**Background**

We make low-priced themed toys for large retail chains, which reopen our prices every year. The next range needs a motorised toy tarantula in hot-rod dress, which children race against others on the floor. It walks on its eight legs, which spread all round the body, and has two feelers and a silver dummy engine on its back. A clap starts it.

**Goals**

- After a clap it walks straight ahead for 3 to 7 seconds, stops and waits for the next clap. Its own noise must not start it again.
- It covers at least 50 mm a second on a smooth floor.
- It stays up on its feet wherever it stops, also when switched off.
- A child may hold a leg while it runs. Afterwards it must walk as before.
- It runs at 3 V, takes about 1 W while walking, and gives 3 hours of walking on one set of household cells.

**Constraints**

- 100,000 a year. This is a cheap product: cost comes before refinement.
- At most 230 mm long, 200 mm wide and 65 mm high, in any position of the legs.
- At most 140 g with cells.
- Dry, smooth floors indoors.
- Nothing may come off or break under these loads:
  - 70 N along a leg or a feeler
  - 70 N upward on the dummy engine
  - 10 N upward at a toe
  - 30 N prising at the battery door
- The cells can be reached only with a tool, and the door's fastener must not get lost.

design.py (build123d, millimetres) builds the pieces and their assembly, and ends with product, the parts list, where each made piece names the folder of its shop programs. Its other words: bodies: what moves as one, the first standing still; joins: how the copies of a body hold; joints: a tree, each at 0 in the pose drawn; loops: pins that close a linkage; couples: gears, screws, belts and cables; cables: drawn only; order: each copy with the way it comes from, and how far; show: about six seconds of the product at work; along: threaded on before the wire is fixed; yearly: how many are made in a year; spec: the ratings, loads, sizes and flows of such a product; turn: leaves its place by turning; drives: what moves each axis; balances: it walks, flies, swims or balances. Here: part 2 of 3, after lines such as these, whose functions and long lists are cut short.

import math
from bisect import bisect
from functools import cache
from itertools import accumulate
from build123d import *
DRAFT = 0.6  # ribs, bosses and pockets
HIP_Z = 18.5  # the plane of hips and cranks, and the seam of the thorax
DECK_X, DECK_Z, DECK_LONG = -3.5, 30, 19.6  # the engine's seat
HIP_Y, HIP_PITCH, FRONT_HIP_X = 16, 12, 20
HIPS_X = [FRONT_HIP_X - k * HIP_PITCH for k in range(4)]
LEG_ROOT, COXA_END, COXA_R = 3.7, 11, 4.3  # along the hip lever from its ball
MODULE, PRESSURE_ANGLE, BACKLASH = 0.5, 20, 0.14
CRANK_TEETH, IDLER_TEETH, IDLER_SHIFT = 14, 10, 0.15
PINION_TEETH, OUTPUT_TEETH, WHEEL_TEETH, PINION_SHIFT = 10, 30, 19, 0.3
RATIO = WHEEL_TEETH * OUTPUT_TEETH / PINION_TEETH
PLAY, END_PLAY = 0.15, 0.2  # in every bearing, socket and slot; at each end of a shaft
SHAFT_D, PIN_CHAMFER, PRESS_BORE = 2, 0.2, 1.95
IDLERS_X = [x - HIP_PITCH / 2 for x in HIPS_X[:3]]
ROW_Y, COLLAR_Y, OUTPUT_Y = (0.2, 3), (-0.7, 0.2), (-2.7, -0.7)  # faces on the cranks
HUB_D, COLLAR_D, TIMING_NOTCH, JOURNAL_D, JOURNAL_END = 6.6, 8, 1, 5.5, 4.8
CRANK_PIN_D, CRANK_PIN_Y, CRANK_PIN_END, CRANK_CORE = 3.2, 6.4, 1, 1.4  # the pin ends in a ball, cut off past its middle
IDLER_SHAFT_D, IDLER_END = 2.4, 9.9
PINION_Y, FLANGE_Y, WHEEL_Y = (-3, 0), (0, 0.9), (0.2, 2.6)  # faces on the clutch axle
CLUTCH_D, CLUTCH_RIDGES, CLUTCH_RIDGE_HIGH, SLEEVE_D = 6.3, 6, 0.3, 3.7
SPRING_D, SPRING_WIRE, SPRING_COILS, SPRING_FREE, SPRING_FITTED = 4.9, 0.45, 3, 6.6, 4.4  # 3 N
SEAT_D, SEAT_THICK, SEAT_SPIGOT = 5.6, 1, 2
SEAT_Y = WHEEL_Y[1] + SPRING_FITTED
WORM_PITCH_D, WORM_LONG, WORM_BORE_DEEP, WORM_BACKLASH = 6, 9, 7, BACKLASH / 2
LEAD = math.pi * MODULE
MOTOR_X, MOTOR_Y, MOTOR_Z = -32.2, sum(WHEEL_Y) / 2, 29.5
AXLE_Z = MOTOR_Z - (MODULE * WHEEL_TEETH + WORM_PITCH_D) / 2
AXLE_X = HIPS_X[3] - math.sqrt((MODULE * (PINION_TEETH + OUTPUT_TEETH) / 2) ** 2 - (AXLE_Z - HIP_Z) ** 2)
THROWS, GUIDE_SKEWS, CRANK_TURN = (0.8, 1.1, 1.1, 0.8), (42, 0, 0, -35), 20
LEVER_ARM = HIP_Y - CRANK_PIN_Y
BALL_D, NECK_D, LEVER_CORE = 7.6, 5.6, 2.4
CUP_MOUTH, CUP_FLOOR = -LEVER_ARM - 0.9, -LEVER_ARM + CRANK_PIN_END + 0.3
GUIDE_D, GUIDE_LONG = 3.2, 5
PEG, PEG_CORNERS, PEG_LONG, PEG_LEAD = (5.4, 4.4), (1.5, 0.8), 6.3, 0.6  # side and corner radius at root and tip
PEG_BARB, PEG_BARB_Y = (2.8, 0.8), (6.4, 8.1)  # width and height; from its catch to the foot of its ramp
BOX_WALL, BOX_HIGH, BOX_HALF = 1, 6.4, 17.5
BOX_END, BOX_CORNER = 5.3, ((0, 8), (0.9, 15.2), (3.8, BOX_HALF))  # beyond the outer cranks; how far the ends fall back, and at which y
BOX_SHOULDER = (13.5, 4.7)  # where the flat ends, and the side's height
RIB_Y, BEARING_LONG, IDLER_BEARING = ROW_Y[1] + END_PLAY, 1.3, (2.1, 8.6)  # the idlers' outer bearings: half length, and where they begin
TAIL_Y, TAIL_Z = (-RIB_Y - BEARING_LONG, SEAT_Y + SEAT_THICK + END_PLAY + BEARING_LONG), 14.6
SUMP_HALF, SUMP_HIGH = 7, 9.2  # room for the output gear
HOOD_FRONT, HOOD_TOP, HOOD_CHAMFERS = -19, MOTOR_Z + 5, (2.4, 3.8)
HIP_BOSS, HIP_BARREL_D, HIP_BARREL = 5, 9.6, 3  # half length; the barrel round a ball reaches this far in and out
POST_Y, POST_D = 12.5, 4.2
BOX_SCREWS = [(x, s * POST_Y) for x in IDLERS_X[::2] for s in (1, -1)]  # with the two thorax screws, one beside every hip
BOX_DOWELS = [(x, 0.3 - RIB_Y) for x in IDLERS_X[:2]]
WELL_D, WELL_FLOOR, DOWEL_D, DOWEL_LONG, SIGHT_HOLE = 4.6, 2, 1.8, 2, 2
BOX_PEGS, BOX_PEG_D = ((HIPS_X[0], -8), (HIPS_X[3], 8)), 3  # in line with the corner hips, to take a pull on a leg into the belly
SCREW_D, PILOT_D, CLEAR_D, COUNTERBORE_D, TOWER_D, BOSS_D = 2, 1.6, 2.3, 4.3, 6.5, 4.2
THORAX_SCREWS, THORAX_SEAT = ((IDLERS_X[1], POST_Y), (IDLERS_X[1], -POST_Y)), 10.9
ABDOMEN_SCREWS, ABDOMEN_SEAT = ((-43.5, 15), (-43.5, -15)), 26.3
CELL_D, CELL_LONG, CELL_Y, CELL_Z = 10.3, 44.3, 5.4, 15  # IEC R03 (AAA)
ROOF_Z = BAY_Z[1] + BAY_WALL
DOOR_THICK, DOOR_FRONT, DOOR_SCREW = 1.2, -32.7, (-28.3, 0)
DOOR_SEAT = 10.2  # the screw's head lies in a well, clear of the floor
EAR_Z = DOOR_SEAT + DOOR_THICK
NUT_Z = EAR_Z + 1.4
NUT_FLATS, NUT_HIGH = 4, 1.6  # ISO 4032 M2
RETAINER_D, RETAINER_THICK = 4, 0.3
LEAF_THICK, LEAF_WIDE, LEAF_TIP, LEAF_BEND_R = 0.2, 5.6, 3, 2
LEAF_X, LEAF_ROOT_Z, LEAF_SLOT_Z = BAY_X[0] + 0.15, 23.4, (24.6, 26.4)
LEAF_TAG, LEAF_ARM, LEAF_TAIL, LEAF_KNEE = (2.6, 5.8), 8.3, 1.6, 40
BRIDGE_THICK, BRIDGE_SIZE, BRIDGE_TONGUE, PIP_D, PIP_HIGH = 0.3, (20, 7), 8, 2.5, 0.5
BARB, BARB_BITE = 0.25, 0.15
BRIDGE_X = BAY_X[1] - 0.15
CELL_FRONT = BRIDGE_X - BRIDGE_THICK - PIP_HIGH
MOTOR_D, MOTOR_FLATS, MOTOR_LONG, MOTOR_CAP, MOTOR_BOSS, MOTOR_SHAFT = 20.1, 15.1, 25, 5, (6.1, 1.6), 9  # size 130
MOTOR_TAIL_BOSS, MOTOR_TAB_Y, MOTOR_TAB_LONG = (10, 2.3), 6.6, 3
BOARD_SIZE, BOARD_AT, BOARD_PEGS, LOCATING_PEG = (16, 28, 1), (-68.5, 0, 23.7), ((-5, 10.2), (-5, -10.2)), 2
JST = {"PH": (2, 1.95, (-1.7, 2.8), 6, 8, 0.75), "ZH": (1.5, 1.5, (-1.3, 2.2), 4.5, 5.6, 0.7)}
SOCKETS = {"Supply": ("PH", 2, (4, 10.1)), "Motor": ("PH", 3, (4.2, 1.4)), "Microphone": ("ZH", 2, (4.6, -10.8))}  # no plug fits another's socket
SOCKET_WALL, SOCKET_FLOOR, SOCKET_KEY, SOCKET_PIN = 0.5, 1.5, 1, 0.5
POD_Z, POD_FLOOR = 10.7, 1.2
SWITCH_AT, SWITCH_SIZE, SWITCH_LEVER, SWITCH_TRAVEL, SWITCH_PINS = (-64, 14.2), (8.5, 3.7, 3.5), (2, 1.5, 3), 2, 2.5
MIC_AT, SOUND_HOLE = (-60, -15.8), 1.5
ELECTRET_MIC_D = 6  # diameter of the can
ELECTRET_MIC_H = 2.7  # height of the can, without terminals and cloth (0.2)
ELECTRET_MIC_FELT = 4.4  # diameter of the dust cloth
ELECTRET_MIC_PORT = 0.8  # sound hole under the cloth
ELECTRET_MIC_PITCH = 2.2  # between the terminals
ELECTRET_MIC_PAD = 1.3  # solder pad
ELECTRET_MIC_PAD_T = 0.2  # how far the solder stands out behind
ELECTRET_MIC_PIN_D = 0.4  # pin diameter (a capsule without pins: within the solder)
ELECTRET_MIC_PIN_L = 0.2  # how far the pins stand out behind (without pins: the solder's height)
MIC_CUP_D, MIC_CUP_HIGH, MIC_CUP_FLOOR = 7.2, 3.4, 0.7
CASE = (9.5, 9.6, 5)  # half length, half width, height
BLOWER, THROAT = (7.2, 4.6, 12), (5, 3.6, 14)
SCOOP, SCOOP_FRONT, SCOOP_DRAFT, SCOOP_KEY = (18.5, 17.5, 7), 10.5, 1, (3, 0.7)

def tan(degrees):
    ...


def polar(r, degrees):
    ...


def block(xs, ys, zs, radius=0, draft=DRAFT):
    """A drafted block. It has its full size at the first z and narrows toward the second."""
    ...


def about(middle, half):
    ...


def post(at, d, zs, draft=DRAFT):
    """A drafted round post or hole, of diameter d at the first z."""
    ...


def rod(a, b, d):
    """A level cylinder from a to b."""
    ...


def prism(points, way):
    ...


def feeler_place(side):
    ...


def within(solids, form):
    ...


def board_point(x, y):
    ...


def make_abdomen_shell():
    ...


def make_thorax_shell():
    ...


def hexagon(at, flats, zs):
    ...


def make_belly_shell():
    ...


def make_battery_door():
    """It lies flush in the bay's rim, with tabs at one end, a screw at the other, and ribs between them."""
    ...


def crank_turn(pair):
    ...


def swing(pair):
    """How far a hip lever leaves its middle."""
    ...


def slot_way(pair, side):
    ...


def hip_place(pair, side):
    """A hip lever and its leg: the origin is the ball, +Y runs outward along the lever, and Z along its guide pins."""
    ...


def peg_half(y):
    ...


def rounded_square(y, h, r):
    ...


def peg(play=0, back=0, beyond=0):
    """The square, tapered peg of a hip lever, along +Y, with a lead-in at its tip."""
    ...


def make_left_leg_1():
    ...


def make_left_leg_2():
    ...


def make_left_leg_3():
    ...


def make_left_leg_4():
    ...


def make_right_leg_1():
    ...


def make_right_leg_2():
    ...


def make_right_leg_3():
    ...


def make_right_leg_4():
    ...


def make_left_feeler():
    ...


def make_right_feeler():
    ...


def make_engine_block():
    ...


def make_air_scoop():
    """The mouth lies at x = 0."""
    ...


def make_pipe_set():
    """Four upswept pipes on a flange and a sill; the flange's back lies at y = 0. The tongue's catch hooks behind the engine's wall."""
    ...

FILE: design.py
# ================================================================ gears and cranks
def gear_face(teeth, z=0, shift=0):
    """Involute teeth; the first points along +X."""
    pitch, alpha = MODULE * teeth / 2, math.radians(PRESSURE_ANGLE)
    base, tip, root = pitch * math.cos(alpha), pitch + MODULE * (1 + shift), pitch - MODULE * (1.25 - shift)
    thick = MODULE * (math.pi / 2 + 2 * shift * math.tan(alpha)) - BACKLASH / 2

    def half_angle(r):
        a = math.acos(min(base / r, 1))
        return math.degrees(thick / (2 * pitch) + math.tan(alpha) - alpha - math.tan(a) + a)
    start = max(base, root + 0.1)
    flank = [(root, half_angle(root)), *((r, half_angle(r)) for r in (start + (tip - start) * t for t in (0, 0.15, 0.4, 0.7, 1)))]
    edges = []
    for turn in (360 * k / teeth for k in range(teeth)):
        up, down = ([(*polar(r, turn + way * a), z) for r, a in flank] for way in (-1, 1))
        edges += [Edge.make_line(up[0], up[1]), Edge.make_spline(up[1:]), Edge.make_three_point_arc(up[-1], (*polar(tip, turn), z), down[-1]),
                  Edge.make_spline(down[:0:-1]), Edge.make_line(down[1], down[0]),
                  Edge.make_three_point_arc(down[0], (*polar(root, turn + 180 / teeth), z), (*polar(root, turn + 360 / teeth - flank[0][1]), z))]
    return Face(Wire(edges))


def bore(d, zs, lead=0.15):
    """A through bore along Z with a lead-in at both mouths."""
    r, (a, b) = d / 2, zs
    return Solid.revolve(Face(Wire.make_polygon([(0, 0, a), (r + lead, 0, a), (r, 0, a + lead), (r, 0, b - lead), (r + lead, 0, b), (0, 0, b)])), 360, Axis.Z)


def crank(throw, driven=False):
    """Gear, collar, journals and both pins in one piece; as in all gears, z is the product's y. The pins lie toward +X,
    and so do a tooth gap and the timing notch in the collar. The collars of two cranks keep the idler between them in its place."""
    with BuildPart() as part:
        extrude(gear_face(CRANK_TEETH, ROW_Y[0], -IDLER_SHIFT).rotate(Axis.Z, 180 / CRANK_TEETH), ROW_Y[1] - ROW_Y[0], dir=(0, 0, 1))
        with BuildSketch(Plane.XY.offset(COLLAR_Y[0])):
            Circle(COLLAR_D / 2)
            with Locations((COLLAR_D / 2, 0)):
                Rectangle(COLLAR_D - HUB_D, TIMING_NOTCH, mode=Mode.SUBTRACT)
        extrude(amount=COLLAR_Y[1] - COLLAR_Y[0])
        add(post((0, 0), HUB_D - 0.1, (COLLAR_Y[0], -ROW_Y[1]), 0.5))
        if driven:
            extrude(gear_face(OUTPUT_TEETH, OUTPUT_Y[0], -PINION_SHIFT), OUTPUT_Y[1] - OUTPUT_Y[0], dir=(0, 0, 1))
        r = CRANK_PIN_D / 2
        for s in (1, -1):
            add(post((0, 0), JOURNAL_D, (s * ROW_Y[1], s * JOURNAL_END), 0))
            with BuildSketch(Plane.XZ):
                with BuildLine():
                    tip = (throw + math.sqrt(r ** 2 - CRANK_PIN_END ** 2), s * (CRANK_PIN_Y + CRANK_PIN_END))
                    Polyline(tip, (throw, tip[1]), (throw, s * JOURNAL_END), (throw + r, s * JOURNAL_END), (throw + r, s * CRANK_PIN_Y))
                    TangentArc((throw + r, s * CRANK_PIN_Y), tip, tangent=(0, s))
                make_face()
            revolve(axis=Axis((throw, 0, 0), (0, 0, 1)))
        add([post((throw, 0), CRANK_CORE - 0.2, (0, s * (CRANK_PIN_Y + CRANK_PIN_END)), -0.5) for s in (1, -1)], mode=Mode.SUBTRACT)
    return part.part


def make_front_crank():
    return crank(THROWS[0])


def make_middle_crank():
    return crank(THROWS[1])


def make_drive_crank():
    return crank(THROWS[3], True)


def make_idler():
    """Its shaft stands out on one side only, to leave room for the output gear."""
    face = ROW_Y[0] + END_PLAY
    with BuildPart() as idler:
        extrude(gear_face(IDLER_TEETH, face, IDLER_SHIFT), ROW_Y[1] - face, dir=(0, 0, 1))
        add(post((0, 0), IDLER_SHAFT_D, (ROW_Y[1], IDLER_END), 0.5))
        chamfer(idler.edges().group_by(Axis.Z)[-1], 0.3)
    return idler.part


def clutch_ridges(radii, play=0):
    h = CLUTCH_RIDGE_HIGH + play
    ridge = prism([(radii[0], -h, FLANGE_Y[1]), (radii[0], h, FLANGE_Y[1]), (radii[0], 0, FLANGE_Y[1] + h)], (radii[1] - radii[0], 0, 0))
    return [ridge.rotate(Axis.Z, 360 * k / CLUTCH_RIDGES) for k in range(CLUTCH_RIDGES)]


def make_clutch_pinion():
    """Pinion, ridged flange, and the sleeve that carries the worm wheel. The spring seat butts on the sleeve, which sets the spring's length."""
    end = SEAT_Y - SEAT_SPIGOT
    with BuildPart() as pinion:
        extrude(gear_face(PINION_TEETH, PINION_Y[0], PINION_SHIFT), PINION_Y[1] - PINION_Y[0], dir=(0, 0, 1))
        add([post((0, 0), CLUTCH_D + 0.1, FLANGE_Y, 0), post((0, 0), SLEEVE_D, (FLANGE_Y[1], end), 0.5), *clutch_ridges((SLEEVE_D / 2 - 0.2, CLUTCH_D / 2))])
        chamfer(pinion.edges().group_by(Axis.Z)[-1], 0.15)
        add(bore(PRESS_BORE, (PINION_Y[0], FLANGE_Y[1])), mode=Mode.SUBTRACT)
        add(post((0, 0), SHAFT_D + 0.15, (FLANGE_Y[1] - 0.05, end), -0.5), mode=Mode.SUBTRACT)  # clear of the knurl
    return pinion.part


def make_worm_wheel():
    """Loose on the pinion's sleeve. If a leg is held, its grooves ride over the ridges, and the cranks keep their timing."""
    with BuildPart() as wheel:
        extrude(gear_face(WHEEL_TEETH, WHEEL_Y[0]), WHEEL_Y[1] - WHEEL_Y[0], dir=(0, 0, 1))
        add([post((0, 0), CLUTCH_D + 0.5, (WHEEL_Y[0], FLANGE_Y[1]), 0), *clutch_ridges((0.5, CLUTCH_D / 2 + 0.15), 0.02)], mode=Mode.SUBTRACT)
        add(post((0, 0), SLEEVE_D + PLAY, WHEEL_Y, 0), mode=Mode.SUBTRACT)
    return wheel.part


def make_spring_seat():
    with BuildPart() as seat:
        add([post((0, 0), SEAT_D, (SEAT_Y, SEAT_Y + SEAT_THICK), 0), post((0, 0), SLEEVE_D + 0.1, (SEAT_Y, SEAT_Y - SEAT_SPIGOT), 1)])
        add(bore(PRESS_BORE, (SEAT_Y - SEAT_SPIGOT, SEAT_Y + SEAT_THICK)), mode=Mode.SUBTRACT)
    return seat.part


def make_clutch_spring():
    with BuildPart() as spring:
        with BuildSketch():
            Circle(SPRING_D / 2)
            Circle(SPRING_D / 2 - SPRING_WIRE, mode=Mode.SUBTRACT)
        extrude(amount=SPRING_FITTED)
    return spring.part


def make_worm():
    """Single start, right hand. The groove is centred on +X at z = 0, the end toward the motor."""
    pitch = WORM_PITCH_D / 2
    tip, root = pitch + MODULE, pitch - 1.25 * MODULE

    def half_gap(r):
        return (LEAD / 2 + WORM_BACKLASH) / 2 + (r - pitch) * tan(PRESSURE_ANGLE)
    groove = Face(Wire.make_polygon([(r, 0, way * half_gap(r)) for r, way in ((root, -1), (tip + 0.05, -1), (tip + 0.05, 1), (root, 1))]))
    turn = Solid.sweep(groove, Wire([Edge.make_helix(LEAD, LEAD, pitch)]), is_frenet=True)
    with BuildPart() as worm:
        add(post((0, 0), 2 * tip, (0, WORM_LONG), 0).rotate(Axis.Z, 90))
        chamfer(worm.edges().filter_by(GeomType.CIRCLE), 0.8)
        for k in range(-1, math.ceil(WORM_LONG / LEAD) + 1):
            add(turn.moved(Location((0, 0, k * LEAD))), mode=Mode.SUBTRACT)
        add(bore(PRESS_BORE, (0, WORM_LONG), 0.2), mode=Mode.SUBTRACT)
    return worm.part


def make_gear_axle():
    """Knurled under the clutch pinion and under the spring seat, which go on from opposite ends."""
    with BuildPart() as axle:
        Cylinder(SHAFT_D / 2, TAIL_Y[1] - TAIL_Y[0], align=(Align.CENTER, Align.CENTER, Align.MIN))
        chamfer(axle.edges().filter_by(GeomType.CIRCLE), PIN_CHAMFER)
    return axle.part


def make_hip_lever():
    """A cup that rides on the crank pin, a ball with guide pins above and below, and the leg's barbed peg; cored from the cup."""
    cup, neck, core_end = (CRANK_PIN_D + PLAY) / 2, NECK_D / 2, PEG_BARB_Y[0] - 1
    with BuildPart() as lever:
        with BuildSketch():
            Polygon((0, CUP_MOUTH), (neck - 0.2, CUP_MOUTH), (neck, CUP_MOUTH + 0.2), (neck, LEG_ROOT), (0, LEG_ROOT), align=None)
        revolve(axis=Axis.Y)
        Sphere(BALL_D / 2, rotation=(90, 0, 0))
        fillet([edge for edge in lever.edges() if 2 < abs(edge.center().Y) < 3 and edge.geom_type == GeomType.CIRCLE and abs(edge.radius - neck) < 0.01], 0.5)
        for s in (1, -1):
            guide = post((0, 0), GUIDE_D, (s * BALL_D / 3, s * GUIDE_LONG), 0.5)
            add(guide.chamfer(0.4, None, guide.edges().group_by(Axis.Z)[-1 if s > 0 else 0]))
        blend = Solid.make_loft([rounded_square(HIP_BARREL, PEG[0] / 2, PEG[0] / 2 - 0.1), rounded_square(LEG_ROOT, PEG[0] / 2, PEG_CORNERS[0])], True)
        add([blend, peg()])
        catch, foot = PEG_BARB_Y
        crest = -peg_half(catch) - PEG_BARB[1]
        add(prism([(-PEG_BARB[0] / 2, y, z) for y, z in ((catch, -1), (catch, crest), (catch + 0.4, crest), (foot, -peg_half(foot)), (foot, -1))], (PEG_BARB[0], 0, 0)))
        with BuildSketch():
            Polygon((0, CUP_MOUTH), (cup + 0.25, CUP_MOUTH), (cup, CUP_MOUTH + 0.6), (cup, CUP_FLOOR), (LEVER_CORE / 2, CUP_FLOOR + 0.4), (LEVER_CORE / 2 - 0.2, core_end), (0, core_end), align=None)
        revolve(axis=Axis.Y, mode=Mode.SUBTRACT)
    return lever.part


# ================================================================ gearbox
BOX_X = (HIPS_X[3] - BOX_END, HIPS_X[0] + BOX_END)
HIPS = [(pair, side) for pair in range(4) for side in (1, -1)]


def tray(side, inset):
    """The cover's (1) or the base's (-1) outside, or what lies inset from it."""
    def plan(z, d):
        left = [(x + way * (back + d), y - d * lean) for x, way in ((BOX_X[1], -1), (BOX_X[0], 1)) for (back, y), lean in [*zip(BOX_CORNER, (0, 0.5, 1))][::-way]]
        return Wire.make_polygon([(x, y, z) for x, y in left + [(x, -y) for x, y in left[::-1]]])
    flat, rim = BOX_SHOULDER
    slope = (BOX_HIGH - rim) / (BOX_HALF - flat)
    half = [(flat - inset * (math.hypot(1, slope) - 1) / slope, BOX_HIGH - inset), (BOX_HALF + 1, rim - slope - inset * math.hypot(1, slope)), (BOX_HALF + 1, -1)]
    across = prism([(BOX_X[0] - 1, y, HIP_Z + side * z) for y, z in half + [(-y, z) for y, z in half[::-1]]], (BOX_X[1] - BOX_X[0] + 2, 0, 0))
    body = Solid.make_loft([plan(HIP_Z, inset), plan(HIP_Z + side * 8, inset + 8 * tan(DRAFT))], True) & across
    wall = inset * BEARING_LONG / BOX_WALL
    tail = block((MOTOR_X + inset, HOOD_FRONT - inset), (TAIL_Y[0] + wall, TAIL_Y[1] - wall), (HIP_Z, HOOD_TOP - inset if side > 0 else TAIL_Z + inset))
    if side < 0:
        return body.fuse(tail)
    for k, size in zip((0, -1), HOOD_CHAMFERS):
        tail = tail.chamfer(size - 0.7 * inset, None, [tail.edges().filter_by(Axis.X).group_by(Axis.Z)[-1].sort_by(Axis.Y)[k]])
    return body.fuse(tail, block(about(HIPS_X[3], SUMP_HALF - inset), about(0, RIB_Y + BEARING_LONG - wall), (HIP_Z, HIP_Z + SUMP_HIGH - inset)))


def motor_wall(play=0):
    """The base's rear wall, which stands up into the cover as far as the motor's axis."""
    return block((MOTOR_X - 2 * play, MOTOR_X + BOX_WALL + 0.1 + 2 * play), about(MOTOR_Y, MOTOR_Y + RIB_Y + 0.1 + play), (HIP_Z, MOTOR_Z), draft=0.5)


def axle_seats(play=0):
    return [block(about(AXLE_X, 2.3 + play), (y + s * 2 * play, y - s * (BEARING_LONG + 2 * play)), (HIP_Z, AXLE_Z)) for y, s in zip(TAIL_Y, (-1, 1))]


def hip_socket(pair, side):
    """The ball's seat, and the double cone that the lever sweeps."""
    def r(y):
        return NECK_D / 2 + PLAY + abs(y) * tan(swing(pair))
    ball, inward, outward = (BALL_D + PLAY) / 2, POST_Y - WELL_D - HIP_Y, HIP_BARREL + 0.5
    lip = next(y / 100 for y in range(100, 400) if math.hypot(y / 100, r(y / 100)) > ball)
    rim = math.sqrt(ball ** 2 - lip ** 2)
    outline = [Edge.make_three_point_arc((0, -lip, rim), (0, 0, ball), (0, lip, rim)),
               *Wire.make_polygon([(0, lip, rim), (0, outward, r(outward)), (0, outward, 0), (0, inward, 0), (0, inward, r(inward)), (0, -lip, rim)], False).edges()]
    return Solid.revolve(Face(Wire(outline)), 360, Axis.Y).moved(Location((HIPS_X[pair], side * HIP_Y, HIP_Z), (0, 0, 90 - 90 * side)))


def tail_bores():
    """The clutch's bearings and the motor's seat."""
    return [rod((AXLE_X, TAIL_Y[0] - 0.2, AXLE_Z), (AXLE_X, TAIL_Y[1] + 0.2, AXLE_Z), SHAFT_D + PLAY),
            rod((MOTOR_X - 0.2, MOTOR_Y, MOTOR_Z), (MOTOR_X + BOX_WALL + 0.6, MOTOR_Y, MOTOR_Z), MOTOR_BOSS[0] + 0.1)]


def gearbox_bores():
    """Bearings and hip sockets, all split between base and cover."""
    bores = [rod((x, -JOURNAL_END, HIP_Z), (x, JOURNAL_END, HIP_Z), JOURNAL_D + PLAY) for x in HIPS_X]
    bores += [rod((x, ROW_Y[1], HIP_Z), (x, IDLER_END + END_PLAY, HIP_Z), IDLER_SHAFT_D + PLAY - 0.05) for x in IDLERS_X]
    return [*bores, *tail_bores(), *(hip_socket(*hip) for hip in HIPS)]


def hip_barrels(side, d=HIP_BARREL_D):
    """The half barrels that hold the balls; they stand out into the shells' leg openings."""
    barrels = [rod((HIPS_X[pair], s * (HIP_Y - HIP_BARREL), HIP_Z), (HIPS_X[pair], s * (HIP_Y + HIP_BARREL), HIP_Z), d) for pair, s in HIPS]
    return within(barrels, block((BOX_X[0] - 1, BOX_X[1] + 1), about(0, HIP_Y + HIP_BARREL), (HIP_Z, HIP_Z + side * 8)))


def gearbox_half(side):
    """What base and cover have in common: tray, bearing ribs, cross ribs that tie the sides in, hip bosses and posts."""
    inside, zs = tray(side, BOX_WALL / 2), (HIP_Z, HIP_Z + side * BOX_HIGH)
    with BuildPart() as half:
        add(tray(side, 0))
        add(tray(side, BOX_WALL), mode=Mode.SUBTRACT)
        ribs = [block((HOOD_FRONT - BOX_WALL if side == s == 1 else BOX_X[0], BOX_X[1]), (s * RIB_Y, s * (RIB_Y + BEARING_LONG)), zs, draft=-DRAFT) for s in (1, -1)]
        ribs += [block(about(x, BOX_WALL / 2), (s * (RIB_Y + 0.5), s * POST_Y), zs, draft=-DRAFT) for x in IDLERS_X for s in (1, -1)]
        ribs += [block(about(x, IDLER_BEARING[0]), (IDLER_BEARING[1], POST_Y - 1), zs, draft=-DRAFT) for x in IDLERS_X]
        ribs += [block(about(HIPS_X[pair], HIP_BOSS), (s * (HIP_Y - HIP_BARREL), s * BOX_HALF), zs, draft=-DRAFT) for pair, s in HIPS]
        ribs += [post(at, POST_D, zs, -DRAFT) for at in (*BOX_SCREWS, *THORAX_SCREWS)] + [post(at, DOWEL_D + 1.8, zs, -DRAFT) for at in BOX_DOWELS]
        add(within(ribs, inside))
        add(hip_barrels(side))
    return half.part


def guide_slots(side):
    """A hip lever's pins run in one of the base and one of the cover, so that the leg swings and lifts but can't roll over."""
    with BuildPart() as slots:
        for pair, s in HIPS:
            with BuildSketch(Plane((HIPS_X[pair], s * HIP_Y, HIP_Z + side * BALL_D / 3), x_dir=slot_way(pair, s), z_dir=(0, 0, side))):
                SlotCenterToCenter(2 * GUIDE_LONG * tan(swing(pair)) / abs(slot_way(pair, s).Y), GUIDE_D + PLAY)
            extrude(amount=BOX_HIGH - BALL_D / 3 + 0.1, taper=0.5)
    return slots.part.solids()


def gear_window():
    """In the base's floor, under the output gear."""
    return block((HIPS_X[3] - SUMP_HALF - 1, HIPS_X[3] + SUMP_HALF - 0.7), (-RIB_Y, OUTPUT_Y[1] + 2 * END_PLAY), (HIP_Z, HIP_Z - BOX_HIGH - 1))


def make_gearbox_base():
    floor = HIP_Z - BOX_HIGH
    with BuildPart() as base:
        add(gearbox_half(-1))
        add([motor_wall(), *axle_seats()])
        add([post(at, DOWEL_D, (HIP_Z, HIP_Z + DOWEL_LONG), 2) for at in BOX_DOWELS])
        add(gearbox_bores(), mode=Mode.SUBTRACT)
        add([*guide_slots(-1), gear_window()], mode=Mode.SUBTRACT)
        add([post(at, PILOT_D + 0.05, (HIP_Z, floor), 0.5) for at in BOX_SCREWS], mode=Mode.SUBTRACT)
        add([post(at, CLEAR_D - 0.1, (floor, HIP_Z), -0.5) for at in THORAX_SCREWS], mode=Mode.SUBTRACT)
        add([post(at, BOX_PEG_D + 0.1, (floor, floor + BOX_WALL), 0) for at in BOX_PEGS], mode=Mode.SUBTRACT)
        add(post(DOOR_SCREW, CLEAR_D + 0.3, (TAIL_Z, TAIL_Z + BOX_WALL), 0), mode=Mode.SUBTRACT)  # this floor keeps the door's nut in its pocket
    return base.part


def make_gearbox_cover():
    seat, top, inside = HIP_Z + WELL_FLOOR, HIP_Z + BOX_HIGH, tray(1, BOX_WALL / 2)
    with BuildPart() as cover:
        add(gearbox_half(1))
        add(within([post(at, WELL_D + 1.8, (seat - BOX_WALL, top), -DRAFT) for at in THORAX_SCREWS], inside))
        add(within([block(about(x, BOX_WALL + 0.2), (y, math.copysign(BOX_HALF, y)), (HIP_Z, top), draft=0) for x, y in THORAX_SCREWS], inside))
        add([post(at, POST_D - 0.2, (top, top - BOX_WALL), -DRAFT) for at in BOX_SCREWS])  # flat seats for the screws' heads
        add([motor_wall(0.1), *axle_seats(0.1)], mode=Mode.SUBTRACT)
        add(gearbox_bores(), mode=Mode.SUBTRACT)
        add(guide_slots(1), mode=Mode.SUBTRACT)
        add([post(at, DOWEL_D + 0.1, (HIP_Z, top - BOX_WALL)) for at in BOX_DOWELS], mode=Mode.SUBTRACT)
        add([post(at, CLEAR_D, (HIP_Z, top), 0.5) for at in (*BOX_SCREWS, *THORAX_SCREWS)], mode=Mode.SUBTRACT)
        add([post(at, WELL_D, (seat, top), -DRAFT) for at in THORAX_SCREWS], mode=Mode.SUBTRACT)
        # the timing notches of cranks 1 and 3 pass under these holes together, and half a turn later those of 2 and 4
        add([post((x, sum(COLLAR_Y) / 2), SIGHT_HOLE, (HIP_Z, HIP_Z + SUMP_HIGH), 0) for x in HIPS_X], mode=Mode.SUBTRACT)
    return cover.part


# ================================================================ contacts and board
def leaf_side(angle):
    """The leaf contact's underside and top as runs and bends from the root's end: (y, z) points, arcs with their middles."""
    def step(p, length, heading):
        return p[0] + polar(length, heading)[0], p[1] + polar(length, heading)[1]

    def side(offset):
        first, r1 = (0, LEAF_BEND_R + LEAF_THICK), LEAF_BEND_R + LEAF_THICK - offset
        knee = step(step(step(first, LEAF_BEND_R + LEAF_THICK, angle - 90), LEAF_ARM, angle), LEAF_BEND_R, angle - 90)
        r2, tail = LEAF_BEND_R + offset, angle - LEAF_KNEE
        points = [(-LEAF_TAG[1], offset), *(step(first, r1, a - 90) for a in (0, angle / 2, angle)), *(step(knee, r2, a + 90) for a in (angle, (angle + tail) / 2, tail))]
        return [*points, step(points[-1], LEAF_TAIL, tail)]
    return side(0), side(LEAF_THICK)


# The angle at which the fitted leaf's knee just reaches the cell.
LEAF_ANGLE = min((a / 10 for a in range(50, 250)), key=lambda a: abs(
    (2 * LEAF_BEND_R + LEAF_THICK) * (1 - math.cos(math.radians(a))) + polar(LEAF_ARM, a)[1] + LEAF_THICK - (CELL_FRONT - CELL_LONG - LEAF_X)))


def leaf_outline(end):
    """Solder tag, barbed root and tapered leaf, seen on the flat; the first bend starts at y = 0."""
    w, tag, shoulder = LEAF_WIDE / 2, LEAF_TAG[0] / 2, LEAF_ROOT_Z - LEAF_SLOT_Z[1]
    right = [(tag, -LEAF_TAG[1]), (tag, shoulder), (w, shoulder), (w + BARB, shoulder + 1), (w + BARB, shoulder + 1.4), (w, shoulder + 1.6),
             (w, 0), (LEAF_TIP / 2, LEAF_ARM), (LEAF_TIP / 2, end)]
    return right + [(-x, y) for x, y in right[::-1]]


LEAF_HOLE = (1.1, -LEAF_TAG[1] + 1.3)  # diameter and y


def make_leaf_contact():
    under, over = leaf_side(LEAF_ANGLE)
    with BuildPart() as leaf:
        with BuildSketch(Plane.YZ):
            with BuildLine():
                for p in (under, over):
                    Line(p[0], p[1]), ThreePointArc(*p[1:4]), Line(p[3], p[4]), ThreePointArc(*p[4:7]), Line(p[6], p[7])
                Line(under[0], over[0]), Line(under[-1], over[-1])
            make_face()
        extrude(amount=LEAF_WIDE, both=True)
        with BuildSketch():
            Polygon(*leaf_outline(2 * LEAF_ARM), align=None)
            with Locations((0, LEAF_HOLE[1])):
                Circle(LEAF_HOLE[0] / 2, mode=Mode.SUBTRACT)
        extrude(amount=5, both=True, mode=Mode.INTERSECT)
    return leaf.part


def bridge_outline():
    """The plate that joins the two cells, with a barbed tongue for the bay's roof."""
    w, h = BRIDGE_SIZE[0] / 2, BRIDGE_SIZE[1] / 2
    tongue, tip = BRIDGE_TONGUE / 2, ROOF_Z - CELL_Z
    right = [(w - 1, -h), (w, 1 - h), (w, h - 1), (w - 1, h), (tongue, h), (tongue, tip - 1.4), (tongue + BARB, tip - 1.1), (tongue + BARB, tip - 0.5), (tongue - BARB, tip)]
    return right + [(-x, y) for x, y in right[::-1]]


def make_bridge_contact():
    with BuildPart() as bridge:
        with BuildSketch():
            Polygon(*bridge_outline(), align=None)
        extrude(amount=BRIDGE_THICK)
        for z, mode in ((BRIDGE_THICK, Mode.ADD), (0, Mode.SUBTRACT)):
            add([post((s * CELL_Y, 0), PIP_D + 2 * PIP_HIGH, (z, z + PIP_HIGH), 45) for s in (1, -1)], mode=mode)
    return bridge.part


def socket_pins(name):
    """From the middle of the row, which runs along Y."""
    series, ways, _ = SOCKETS[name]
    return [(0, (k - (ways - 1) / 2) * JST[series][0]) for k in range(ways)]


def make_circuit_board():
    with BuildPart() as board:
        with BuildSketch():
            Rectangle(*BOARD_SIZE[:2])
            with Locations(*BOARD_PEGS):
                Circle(LOCATING_PEG / 2 + 0.1, mode=Mode.SUBTRACT)
            for name, (series, _, at) in SOCKETS.items():
                with Locations(at), Locations(*socket_pins(name)):
                    Circle(JST[series][5] / 2, mode=Mode.SUBTRACT)
        extrude(amount=BOARD_SIZE[2])
    return board.part


# ================================================================ bought parts
def make_motor():
    with BuildPart() as motor:
        for inset, top, long in ((0, 0, MOTOR_LONG - MOTOR_CAP), (1, MOTOR_CAP - MOTOR_LONG, MOTOR_CAP)):  # can, end cap
            with BuildSketch(Plane.XY.offset(top)):
                Circle((MOTOR_D - inset) / 2)
                Rectangle(MOTOR_D, MOTOR_FLATS - inset, mode=Mode.INTERSECT)
            extrude(amount=-long)
        fillet(motor.faces().sort_by(Axis.Z)[-1].edges(), 0.9)
        add([post((0, 0), MOTOR_BOSS[0], (0, MOTOR_BOSS[1]), 0), post((0, 0), MOTOR_TAIL_BOSS[0], (-MOTOR_LONG, -MOTOR_LONG - MOTOR_TAIL_BOSS[1]), 0)])
        add(post((0, 0), SHAFT_D + 0.04, (-2.6, 2.6), 0), mode=Mode.SUBTRACT)
        with Locations(*[(s * MOTOR_TAB_Y, 0, -MOTOR_LONG - MOTOR_TAB_LONG / 2) for s in (1, -1)]):
            Box(0.4, 2, MOTOR_TAB_LONG)
    return motor.part


def make_motor_shaft():
    with BuildPart() as shaft:
        add(post((0, 0), SHAFT_D, (-2.5, MOTOR_SHAFT), 0))
        chamfer(shaft.edges().group_by(Axis.Z)[-1], 0.2)
    return shaft.part


def make_cell():
    with BuildPart() as cell:
        add(post((0, 0), CELL_D, (0, CELL_LONG - 1.2), 0))
        chamfer(cell.edges().filter_by(GeomType.CIRCLE), 0.45)
        add(post((0, 0), 3.7, (CELL_LONG - 1.2, CELL_LONG), 0))
    return cell.part


def make_switch_body():
    long, wide, high = SWITCH_SIZE
    with BuildPart() as body:
        with Locations((0, 0, high / 2)):
            Box(long - 0.4, wide - 0.4, high)
        with Locations((0, 0, high / 2 + 0.4)):
            Box(long, wide, high - 0.8)
        with Locations((0, 0, high)):
            Box(SWITCH_LEVER[0] + SWITCH_TRAVEL + 0.2, SWITCH_LEVER[1] + 0.2, 2, mode=Mode.SUBTRACT)
        with Locations(*[(k * SWITCH_PINS, 0, -1.2) for k in (-1, 0, 1)]):
            Box(0.6, 0.4, 4)
    return body.part


def make_switch_lever():
    with BuildPart() as lever:
        with Locations((-SWITCH_TRAVEL / 2, 0, SWITCH_SIZE[2] - 0.95)):
            Box(SWITCH_LEVER[0], SWITCH_LEVER[1], SWITCH_LEVER[2] + 0.95, align=(Align.CENTER, Align.CENTER, Align.MIN))
    return lever.part


def make_electret_mic_can():
    with BuildPart() as can:
        Cylinder(ELECTRET_MIC_D / 2, ELECTRET_MIC_H, align=(Align.CENTER, Align.CENTER, Align.MIN))
        fillet(can.edges().group_by(Axis.Z)[-1], 0.25)
        fillet(can.edges().group_by(Axis.Z)[0], 0.15)  # the edge is rolled over the board
        Cylinder(ELECTRET_MIC_D / 2 - 0.6, 0.2, align=(Align.CENTER, Align.CENTER, Align.MIN), mode=Mode.SUBTRACT)
        with Locations((0, 0, 0.2)):
            Cylinder(ELECTRET_MIC_D / 2 - 0.2, ELECTRET_MIC_H - 0.4, align=(Align.CENTER, Align.CENTER, Align.MIN), mode=Mode.SUBTRACT)
        with Locations((0, 0, ELECTRET_MIC_H)):
            Cylinder(ELECTRET_MIC_PORT / 2, 1, mode=Mode.SUBTRACT)
    return can.part


def make_electret_mic_cloth():
    with BuildPart() as cloth:
        with Locations((0, 0, ELECTRET_MIC_H)):
            Cylinder(ELECTRET_MIC_FELT / 2, 0.2, align=(Align.CENTER, Align.CENTER, Align.MIN))
    return cloth.part


def make_electret_mic_board():
    with BuildPart() as board:
        with Locations((0, 0, 0.2)):
            Cylinder(ELECTRET_MIC_D / 2 - 0.2, 0.4, align=(Align.CENTER, Align.CENTER, Align.MIN))
    return board.part


def make_electret_mic_terminals():
    with BuildPart() as terminals:
        with Locations((-ELECTRET_MIC_PITCH / 2, 0, 0.2), (ELECTRET_MIC_PITCH / 2, 0, 0.2)):
            Cylinder(ELECTRET_MIC_PAD / 2, ELECTRET_MIC_PAD_T + 0.2, align=(Align.CENTER, Align.CENTER, Align.MAX))
            Cylinder(ELECTRET_MIC_PIN_D / 2, ELECTRET_MIC_PIN_L + 0.2, align=(Align.CENTER, Align.CENTER, Align.MAX))
        with Locations((ELECTRET_MIC_PITCH / 2, 0, 0.2)):  # the track that joins ground to the can
            Box(ELECTRET_MIC_D / 2 - 0.6 - ELECTRET_MIC_PITCH / 2, ELECTRET_MIC_PAD / 2, 0.05, align=(Align.MIN, Align.CENTER, Align.MAX))
    return terminals.part


def make_microphone_cup():
    with BuildPart() as cup:
        add(post((0, 0), MIC_CUP_D, (0, MIC_CUP_HIGH), 0))
        add([post((0, 0), ELECTRET_MIC_D - 0.08, (MIC_CUP_FLOOR, MIC_CUP_HIGH), 0), post((0, 0), 4.6, (0, MIC_CUP_FLOOR), 0)], mode=Mode.SUBTRACT)
    return cup.part


def socket_body(name, inset, zs):
    _, end, across, *_ = JST[SOCKETS[name][0]]
    return block((across[0] + inset, across[1] - inset), about(0, socket_pins(name)[-1][1] + end - inset), zs, draft=0)


def socket_key(name, zs):
    """The rib on a plug, and the slot for it in one wall of its socket."""
    side = JST[SOCKETS[name][0]][2][0]
    return block((side, side + SOCKET_WALL), about(0, SOCKET_KEY / 2), zs, draft=0)


def socket(name):
    """It stands on z = 0; the pins are clipped under the board."""
    high = JST[SOCKETS[name][0]][3]
    with BuildPart() as part:
        add(socket_body(name, 0, (0, high)))
        add([socket_body(name, SOCKET_WALL, (SOCKET_FLOOR, high)), socket_key(name, (SOCKET_FLOOR, high))], mode=Mode.SUBTRACT)
        add([post(at, SOCKET_PIN, (-2 * BOARD_SIZE[2], high - 1), 0) for at in socket_pins(name)])
    return part.part


def plug(name):
    high, top = JST[SOCKETS[name][0]][3:5]
    with BuildPart() as part:
        add([socket_body(name, SOCKET_WALL, (SOCKET_FLOOR, top)), socket_key(name, (SOCKET_FLOOR, top)), socket_body(name, 0, (top - 0.8, top))])
        add([post(at, SOCKET_PIN, (SOCKET_FLOOR, high - 0.8), 0) for at in socket_pins(name)], mode=Mode.SUBTRACT)
    return part.part


def screw(long, head, point):
    """A pan head screw with a cross recess; head is its diameter and height, point the length and radius of its tip."""
    with BuildPart() as part:
        with BuildSketch(Plane.XZ):
            Polygon((0, -long), (point[1], -long), (SCREW_D / 2, point[0] - long), (SCREW_D / 2, 0), (head[0] / 2, 0), (head[0] / 2, head[1] / 2), (head[0] / 3, head[1]), (0, head[1]), align=None)
        revolve(axis=Axis.Z)
        with Locations((0, 0, head[1])):
            Box(2, 0.5, 1.8, mode=Mode.SUBTRACT)
            Box(0.5, 2, 1.8, mode=Mode.SUBTRACT)
    return part.part


def make_nut():
    with BuildPart() as nut:
        add(hexagon((0, 0), NUT_FLATS, (0, NUT_HIGH)))
        add(post((0, 0), SCREW_D, (0, NUT_HIGH), 0), mode=Mode.SUBTRACT)
    return nut.part


def make_retainer():
    """Its undersize bore grips the door screw's thread, so that the screw stays in the door."""
    with BuildPart() as washer:
        add(post((0, 0), RETAINER_D, (0, RETAINER_THICK), 0))
        add(post((0, 0), SCREW_D, (0, RETAINER_THICK), 0), mode=Mode.SUBTRACT)
    return washer.part


# ================================================================ places
def on_shaft(x, z=HIP_Z, turn=0, y=0):
    """A gear's z along +Y, turned about it."""
    return Pos(x, y, z) * Rot(-90, 0, 0) * Rot(0, 0, turn)


def on_board(name):
    return Pos(*board_point(*SOCKETS[name][2]), BOARD_AT[2] + BOARD_SIZE[2])


MESH = math.degrees(math.atan2(HIP_Z - AXLE_Z, AXLE_X - HIPS_X[3])) % 360  # from the output gear to the pinion
CLUTCH_TURN = MESH + 180 + 180 / PINION_TEETH - (crank_turn(3) - MESH) * OUTPUT_TEETH / PINION_TEETH
CLUTCH_PLACE = on_shaft(AXLE_X, AXLE_Z, CLUTCH_TURN)
WORM_X = MOTOR_X + MOTOR_SHAFT - WORM_BORE_DEEP
TOP_TOOTH_X = AXLE_X + math.radians((CLUTCH_TURN + 90) % (360 / WHEEL_TEETH)) * MODULE * WHEEL_TEETH / 2

WORM_PLACE = Pos(WORM_X, MOTOR_Y, MOTOR_Z) * Rot(0, 90, 0) * Rot(0, 0, -360 * (TOP_TOOTH_X - WORM_X) / LEAD)  # its groove takes that tooth
MOTOR_PLACE = Plane((MOTOR_X, MOTOR_Y, MOTOR_Z), x_dir=(0, 1, 0), z_dir=(1, 0, 0)).location
ENGINE_PLACE = Pos(DECK_X, 0, DECK_Z)
SCOOP_PLACE = ENGINE_PLACE * Pos(SCOOP_FRONT, 0, THROAT[2] + 0.03) * Rot(0, -SCOOP_DRAFT, 0) * Pos(0, 0, SCOOP[2] / 2)  # its underside lies flat
SWITCH_PLACE = Pos(*SWITCH_AT, POD_Z + POD_FLOOR + SWITCH_SIZE[2]) * Rot(180, 0, 0)
MIC_BACK_Z = POD_Z + POD_FLOOR + MIC_CUP_FLOOR + ELECTRET_MIC_H
UPWARD = Rot(180, 0, 0)
MIC_PLACE = Pos(*MIC_AT, MIC_BACK_Z) * UPWARD

if __name__ == "__main__":
    middle_crank, idler, hip_lever = make_middle_crank(), make_idler(), make_hip_lever()
    pipe_set, leaf, cell = make_pipe_set(), make_leaf_contact(), make_cell()
    short_screw, box_screw, long_screw = (screw(long, (3.8, 1.66), (1.6, 0.2)) for long in (8, 12, 16))
    assembly = Compound(children=[
        make_belly_shell(),  # Belly shell-1
        make_thorax_shell(),  # Thorax shell-1
        make_abdomen_shell(),  # Abdomen shell-1
        make_battery_door(),  # Battery door-1
        ENGINE_PLACE * make_engine_block(),  # Engine block-1
        SCOOP_PLACE * make_air_scoop(),  # Air scoop-1
        *[ENGINE_PLACE * Rot(0, 0, turn) * Pos(0, CASE[1], 0) * pipe_set for turn in (0, 180)],  # Pipe set
        feeler_place(1) * make_left_feeler(),  # Left feeler-1
        feeler_place(-1) * make_right_feeler(),  # Right feeler-1
        hip_place(0, 1) * make_left_leg_1(),  # Left leg 1-1
        hip_place(1, 1) * make_left_leg_2(),  # Left leg 2-1
        hip_place(2, 1) * make_left_leg_3(),  # Left leg 3-1
        hip_place(3, 1) * make_left_leg_4(),  # Left leg 4-1
        hip_place(0, -1) * make_right_leg_1(),  # Right leg 1-1
        hip_place(1, -1) * make_right_leg_2(),  # Right leg 2-1
        hip_place(2, -1) * make_right_leg_3(),  # Right leg 3-1
        hip_place(3, -1) * make_right_leg_4(),  # Right leg 4-1
        make_gearbox_base(),  # Gearbox base-1
        make_gearbox_cover(),  # Gearbox cover-1
        *[hip_place(pair, side) * hip_lever for pair, side in HIPS],  # Hip lever
        on_shaft(HIPS_X[0], turn=crank_turn(0)) * make_front_crank(),  # Front crank-1
        *[on_shaft(HIPS_X[pair], turn=crank_turn(pair)) * middle_crank for pair in (1, 2)],  # Middle crank
        on_shaft(HIPS_X[3], turn=crank_turn(3)) * make_drive_crank(),  # Drive crank-1
        *[on_shaft(x, turn=-CRANK_TURN * CRANK_TEETH / IDLER_TEETH) * idler for x in IDLERS_X],  # Idler
        CLUTCH_PLACE * make_clutch_pinion(),  # Clutch pinion-1
        CLUTCH_PLACE * make_worm_wheel(),  # Worm wheel-1
        CLUTCH_PLACE * Pos(0, 0, WHEEL_Y[1]) * make_clutch_spring(),  # Clutch spring-1
        CLUTCH_PLACE * make_spring_seat(),  # Spring seat-1
        CLUTCH_PLACE * Pos(0, 0, TAIL_Y[0]) * make_gear_axle(),  # Gear axle-1
        WORM_PLACE * make_worm(),  # Worm-1
        MOTOR_PLACE * make_motor(),  # Motor-1
        MOTOR_PLACE * make_motor_shaft(),  # Motor shaft-1
        Pos(CELL_FRONT, CELL_Y, CELL_Z) * Rot(0, -90, 0) * cell,  # Cell-1
        Pos(CELL_FRONT - CELL_LONG, -CELL_Y, CELL_Z) * Rot(0, 90, 0) * cell,  # Cell-2
        *[Plane((LEAF_X, s * CELL_Y, LEAF_ROOT_Z), x_dir=(0, -1, 0), z_dir=(1, 0, 0)).location * leaf for s in (1, -1)],  # Leaf contact
        Plane((BRIDGE_X, 0, CELL_Z), x_dir=(0, -1, 0), z_dir=(-1, 0, 0)).location * make_bridge_contact(),  # Bridge contact-1
        Pos(*BOARD_AT) * make_circuit_board(),  # Circuit board-1
        on_board("Supply") * socket("Supply"),  # Supply socket-1
        on_board("Supply") * plug("Supply"),  # Supply plug-1
        on_board("Motor") * socket("Motor"),  # Motor socket-1
        on_board("Motor") * plug("Motor"),  # Motor plug-1
        on_board("Microphone") * socket("Microphone"),  # Microphone socket-1
        on_board("Microphone") * plug("Microphone"),  # Microphone plug-1
        SWITCH_PLACE * make_switch_body(),  # Switch-1
        SWITCH_PLACE * make_switch_lever(),  # Switch lever-1
        MIC_PLACE * make_electret_mic_can(),  # Microphone-1
        MIC_PLACE * make_electret_mic_cloth(),  # Microphone cloth-1
        MIC_PLACE * make_electret_mic_board(),  # Microphone back-1
        MIC_PLACE * make_electret_mic_terminals(),  # Microphone terminals-1
        Pos(*MIC_AT, POD_Z + POD_FLOOR) * make_microphone_cup(),  # Microphone cup-1
        *[Pos(*at, HIP_Z + BOX_HIGH) * box_screw for at in BOX_SCREWS],  # Gearbox screw
        *[Pos(*at, ABDOMEN_SEAT) * UPWARD * short_screw for at in ABDOMEN_SCREWS],  # Abdomen screw
        *[Pos(*at, THORAX_SEAT) * UPWARD * long_screw for at in THORAX_SCREWS],  # Thorax screw
        Pos(*DOOR_SCREW, DOOR_SEAT) * UPWARD * screw(5, (4, 1.6), (0.25, 0.75)),  # Door screw-1
        Pos(*DOOR_SCREW, NUT_Z) * make_nut(),  # Door nut-1
        Pos(*DOOR_SCREW, EAR_Z - RETAINER_THICK) * make_retainer(),  # Screw retainer-1
    ])

# ================================================================ product
BLUE, SILVER, WHITE = "#1e8fdc plastic", "silver paint", "white plastic"
SHAFT_WIRE = "cold-heading steel C10C"
PLUS_X, PLUS_Y, MINUS_Y, UP, DOWN = [1, 0, 0], [0, 1, 0], [0, -1, 0], [0, 0, 1], [0, 0, -1]
LEG_NAMES = [f"{'Left' if side > 0 else 'Right'} leg {pair + 1}" for pair, side in HIPS]
CRANK_NAMES = ["Front crank-1", "Middle crank-1", "Middle crank-2", "Drive crank-1"]
MOTOR_NAME, SWITCH_NAME = "small brushed DC motor 130, 3 V, 12000 rpm", "slide switch SPDT, 8.5 x 3.7, 2 mm travel, lever 3"
MIC_NAME = "electret microphone capsule 6 x 2.7, solder pads, -42 dB"


def made(name, material, finish, **more):
    return {name: {"folder": name.lower().replace(" ", "_"), "material": material, "finish": finish, **more}}


def put(copies, way, travel):
    return {"put": [copies] if isinstance(copies, str) else copies, "from": way, "travel": travel}


def hip_point(pair, side, *local):
    return list((hip_place(pair, side) * Location(local)).position)


def outward(pair, side):
    return list(Vector(hip_point(pair, side, 0, 1, 0)) - hip_place(pair, side).position)


def crank_steps(pair):
    return [{"put": [CRANK_NAMES[pair]]}, *(put(f"Hip lever-{HIPS.index((pair, side)) + 1}", outward(pair, side), 6) for side in (1, -1))]


def hip_range(pair, side):
    ahead, down = polar(swing(pair), crank_turn(pair))
    roll = tan(GUIDE_SKEWS[pair])

    def span(middle, half):
        return [round(end, 1) for end in about(middle, half + math.degrees(PLAY / LEVER_ARM))]
    return {"tilt": span(ahead, swing(pair)), "lean": span(side * down, swing(pair)), "turn": span(side * down * roll, swing(pair) * abs(roll) + 0.5)}


def rolled_in(angle):
    """The clutch pinion rolls down the output gear into its bearings, about the point where their pitch circles touch half way."""
    ahead, down = polar(MODULE * OUTPUT_TEETH / 2, MESH + angle / 2 * PINION_TEETH / (PINION_TEETH + OUTPUT_TEETH))
    return {"turn": {"at": [HIPS_X[3] + ahead, 0, HIP_Z - down], "axis": PLUS_Y, "angle": angle}, "path": [[-0.9, 0, 0.9], [0, 0, 20]]}


def wire(colour, *points):
    """28 AWG, crimped in the plugs and soldered to the parts; each point with its direction."""
    return {"d": 0.8, "finish": f"{colour} plastic", "through": [["frame", list(at), list(way)] for at, way in points]}


def plug_way(name, k):
    """Where a wire enters its plug."""
    return tuple((on_board(name) * Pos(*socket_pins(name)[k], JST[SOCKETS[name][0]][4])).position), DOWN


def tag(side):
    """The solder joint on a leaf contact, over the eye of its tag."""
    return LEAF_X + LEAF_THICK, side * CELL_Y, LEAF_ROOT_Z - LEAF_HOLE[1] + 0.7 * LEAF_HOLE[0]


def switch_pin(k, below_tip=0):
    return SWITCH_AT[0] + k * SWITCH_PINS, SWITCH_AT[1], POD_Z + POD_FLOOR + SWITCH_SIZE[2] + 3.2 - below_tip


def motor_tab(side):
    return MOTOR_X - MOTOR_LONG - MOTOR_TAB_LONG + 1, MOTOR_Y + side * MOTOR_TAB_Y, MOTOR_Z + 1


def mic_pad(side):
    return MIC_AT[0] + side * ELECTRET_MIC_PITCH / 2, MIC_AT[1], MIC_BACK_Z + ELECTRET_MIC_PAD_T


product = {
    "name": "Clap-started racing tarantula",
    "yearly": 100000,
    "pieces": {
        **made("Belly shell", "ABS", BLUE), **made("Thorax shell", "ABS", BLUE), **made("Abdomen shell", "ABS", BLUE), **made("Battery door", "ABS", BLUE),
        **made("Engine block", "ABS", SILVER, set=True), **made("Air scoop", "ABS", SILVER, set=True), **made("Pipe set", "ABS", SILVER),
        # the limbs are semi-rigid, 72 Shore D (600 MPa): they sag 1.6 under the toy's weight, and bend aside under a knock
        **{name: piece for limb_name in (*LEG_NAMES, "Left feeler", "Right feeler") for name, piece in made(limb_name, "TPU", BLUE).items()},
        **made("Gearbox base", "ABS", BLUE), **made("Gearbox cover", "ABS", BLUE), **made("Hip lever", "PA6", BLUE),
        **made("Front crank", "acetal (POM)", WHITE), **made("Middle crank", "acetal (POM)", WHITE), **made("Drive crank", "acetal (POM)", WHITE), **made("Idler", "PA6", WHITE),
        **made("Worm", "acetal (POM)", WHITE), **made("Worm wheel", "PA6", WHITE), **made("Clutch pinion", "PA6", WHITE), **made("Spring seat", "PA6", WHITE),
        **made("Clutch spring", "stainless steel 304", "stainless steel"), **made("Gear axle", SHAFT_WIRE, "nickel"),
        **made("Leaf contact", "stainless spring steel 301", "nickel", flexible=True), **made("Bridge contact", "steel DC01", "nickel"),
        **made("Circuit board", "FR4", "green"),
        "Motor": {"bought": MOTOR_NAME, "material": "steel", "finish": "zinc steel", "grams": 16.6},
        "Motor shaft": {"bought": MOTOR_NAME, "material": "steel", "finish": "steel", "grams": 0.27},
        "Switch": {"bought": SWITCH_NAME, "material": "zinc steel", "finish": "zinc steel", "grams": 0.24},
        "Switch lever": {"bought": SWITCH_NAME, "material": "pom", "finish": "black plastic", "grams": 0.04},
        "Microphone": {"bought": MIC_NAME, "material": "aluminium", "finish": "aluminium", "grams": 0.16},
        "Microphone cloth": {"bought": MIC_NAME, "material": "felt", "finish": "black felt", "grams": 0.001},
        "Microphone back": {"bought": MIC_NAME, "material": "FR4", "finish": "green", "grams": 0.084},
        "Microphone terminals": {"bought": MIC_NAME, "material": "tin", "finish": "tin", "grams": 0.004},
        "Microphone cup": {"bought": "rubber cup for a 6 mm capsule", "material": "rubber", "finish": "black rubber", "grams": 0.06},
        **{f"{name} {part}": {"bought": f"JST {series} {ways}-way {part}, keyed, {'2 A' if series == 'PH' else '1 A'}", "material": "nylon", "finish": WHITE, "grams": round(grams * ways, 2)}
           for name, (series, ways, _) in SOCKETS.items() for part, grams in (("socket", 0.07 if series == "PH" else 0.04), ("plug", 0.06 if series == "PH" else 0.03))},
        "Cell": {"bought": "CELL AAA", "grams": 11.5},
        "Gearbox screw": {"bought": "TAPPING 2x12"}, "Abdomen screw": {"bought": "TAPPING 2x8"}, "Thorax screw": {"bought": "TAPPING 2x16"},
        "Door screw": {"bought": "ISO7045 M2x5"}, "Door nut": {"bought": "ISO4032 M2"},
        "Screw retainer": {"bought": "retaining washer M2, 1.7 x 4 x 0.3, nylon", "material": "nylon", "finish": WHITE, "grams": 0.003},
    },
    "bodies": {
        "frame": ["Belly shell-1"],
        "rotor": ["Motor shaft-1", "Worm-1"],
        # the worm wheel is loose on the pinion's sleeve: it turns with it only until the clutch ratchets
        "clutch": ["Clutch pinion-1", "Gear axle-1", "Spring seat-1", "Clutch spring-1", "Worm wheel-1"],
        **{f"crank {k + 1}": [name] for k, name in enumerate(CRANK_NAMES)},
        **{f"idler {n}": [f"Idler-{n}"] for n in (1, 2, 3)},
        **{name.lower(): [f"{name}-1", f"Hip lever-{k + 1}"] for k, name in enumerate(LEG_NAMES)},
        "switch lever": ["Switch lever-1"],
    },
    "joins": [
        # the contacts' barbs bite into their slots; pinion and spring seat sit on knurls
        ["Worm-1", "Motor shaft-1", "press"], ["Clutch pinion-1", "Gear axle-1", "press"], ["Spring seat-1", "Gear axle-1", "press"],
        *[[f"{name}-1", f"Hip lever-{k + 1}", "snap"] for k, name in enumerate(LEG_NAMES)],
        *[join for name in SOCKETS for join in ([f"{name} socket-1", "Circuit board-1", "solder"], [f"{name} plug-1", f"{name} socket-1", "press"])],
        # the scoop is glued as well as staked
        ["Engine block-1", "Thorax shell-1", "stake"], ["Air scoop-1", "Engine block-1", "stake"], *[[name, "Engine block-1", "glue"] for name in ("Pipe set-1", "Pipe set-2")],
        *[[name, "Belly shell-1", "press"] for name in ("Leaf contact-1", "Leaf contact-2", "Bridge contact-1", "Microphone cup-1")],
        ["Microphone-1", "Microphone cup-1", "press"], ["Switch-1", "Belly shell-1", "glue"], ["Door nut-1", "Belly shell-1", "glue"],
    ],
    "joints": [
        *[{"name": f"crank {k + 1}", "type": "hinge", "on": "frame", "moves": f"crank {k + 1}", "at": [x, 0, HIP_Z], "axis": PLUS_Y} for k, x in enumerate(HIPS_X)],
        *[{"name": f"idler {k + 1}", "type": "hinge", "on": "frame", "moves": f"idler {k + 1}", "at": [x, 0, HIP_Z], "axis": PLUS_Y} for k, x in enumerate(IDLERS_X)],
        {"name": "clutch", "type": "hinge", "on": "frame", "moves": "clutch", "at": [AXLE_X, 0, AXLE_Z], "axis": PLUS_Y},
        {"name": "rotor", "type": "hinge", "on": "frame", "moves": "rotor", "at": [MOTOR_X, MOTOR_Y, MOTOR_Z], "axis": PLUS_X},
        # hips 2 and 3 swing and lift 6.5 degrees each way from their middle; hips 1 and 4 go 4.8, and roll 4.3 and 3.3 as they lift
        *[{"name": f"{name.lower()} hip", "type": "ball", "on": "frame", "moves": name.lower(), "at": hip_point(pair, side, 0, 0, 0), "axis": [0, side, 0],
           "range": hip_range(pair, side)} for name, (pair, side) in zip(LEG_NAMES, HIPS)],
        {"name": "switch", "type": "slide", "on": "frame", "moves": "switch lever", "at": list(SWITCH_PLACE.position), "axis": PLUS_X, "range": [0, SWITCH_TRAVEL]},
    ],
    "loops": [
        *[{"between": [name.lower(), f"crank {hip[0] + 1}"], "type": "slot", "at": hip_point(*hip, 0, -math.hypot(LEVER_ARM, THROWS[hip[0]]), 0), "axis": PLUS_X, "along": outward(*hip)} for name, hip in zip(LEG_NAMES, HIPS)],
        *[{"between": ["frame", name.lower()], "type": "slot", "at": hip_point(*hip, 0, 0, -BALL_D / 4), "axis": UP, "along": list(slot_way(*hip))} for name, hip in zip(LEG_NAMES, HIPS)],
    ],
    "couples": [
        {"follows": "clutch", "drive": "crank 4", "ratio": -OUTPUT_TEETH / PINION_TEETH, "between": ["Clutch pinion-1", "Drive crank-1"]},
        {"follows": "rotor", "drive": "clutch", "ratio": -WHEEL_TEETH, "between": ["Worm-1", "Worm wheel-1"]},
        *[couple for n in (3, 2, 1) for couple in (
            {"follows": f"idler {n}", "drive": f"crank {n + 1}", "ratio": -CRANK_TEETH / IDLER_TEETH, "between": [f"Idler-{n}", CRANK_NAMES[n]]},
            {"follows": f"crank {n}", "drive": f"idler {n}", "ratio": -IDLER_TEETH / CRANK_TEETH, "between": [CRANK_NAMES[n - 1], f"Idler-{n}"]})],
    ],
    # 0.7 mN m at 9000 rpm through 57 to 1 at 38 % efficiency. Walking takes up to 11 mN m; the clutch starts to lift at 28 and ratchets at 32.
    "drives": [{"joint": "crank 4", "by": ["Motor-1", "Motor shaft-1"], "rated": 0.015, "peak": 0.032, "speed": round(9000 * 6 / RATIO)}],
    "balances": True,  # it walks, on four feet at a time, and stands without power too
    # Supply: two AAA cells, 3 V. The slide switch lies in the plus lead (red, then orange) and cuts everything; black is minus. Q4 blocks reversed cells.
    # Motor rail, behind a resettable fuse: 0.3 A walking, 1 A while the clutch ratchets, 2.1 A at most; MOSFET Q3, red and blue wires.
    # Control rail, 1 mA, behind R1. Microphone: amplifier Q1, yellow and white wires. No brake, encoder or fan.
    # Switch, motor and microphone come with their leads and plugs on; only the two tags of the leaf contacts are soldered in place.
    "cables": [
        wire("red", (tag(1), PLUS_X), ((-75, 5.4, 29.5), (1, 0.1, 0)), ((-70, 10, 29.5), (0.3, 1, -0.1)), ((-67.5, 16, 26), (0.3, 0.2, -1)), ((-66, 16, 21.5), (0.5, -0.3, -0.8)), (switch_pin(0), (0.3, -0.3, -1))),
        wire("orange", (switch_pin(1), UP), ((-61.5, 15.6, 24), UP), ((-61.8, 15.4, 31.5), (0, -0.1, 1)), ((-63, 13.4, 35.4), (-0.5, -0.85, 0)), plug_way("Supply", 1)),
        wire("black", (tag(-1), PLUS_X), ((-74, -3, 30.5), (0.8, 0.5, 0.2)), ((-69.5, 4.5, 34), (0.4, 0.8, 0.4)), ((-66.5, 8, 36), (0.8, 0.6, 0)), plug_way("Supply", 0)),
        wire("red", (motor_tab(1), UP), ((-59.2, 8, 36), UP), ((-61.7, 5.7, 39.4), (-0.75, -0.65, 0)), ((-64.3, 3.4, 36), DOWN), plug_way("Motor", 2)),
        wire("blue", (motor_tab(-1), UP), ((-59.2, -5.2, 36), UP), ((-61.7, -2.9, 39.4), (-0.75, 0.65, 0)), ((-64.3, -0.6, 36), DOWN), plug_way("Motor", 0)),
        wire("yellow", (mic_pad(-1), UP), ((-61.1, -15.8, 30.5), UP), ((-62.5, -13.7, 34), (-0.55, 0.85, 0)), plug_way("Microphone", 0)),
        wire("white", (mic_pad(1), UP), ((-58.9, -15.8, 31), UP), ((-61.2, -12.6, 35.6), (-0.65, 0.75, 0)), plug_way("Microphone", 1)),
    ],
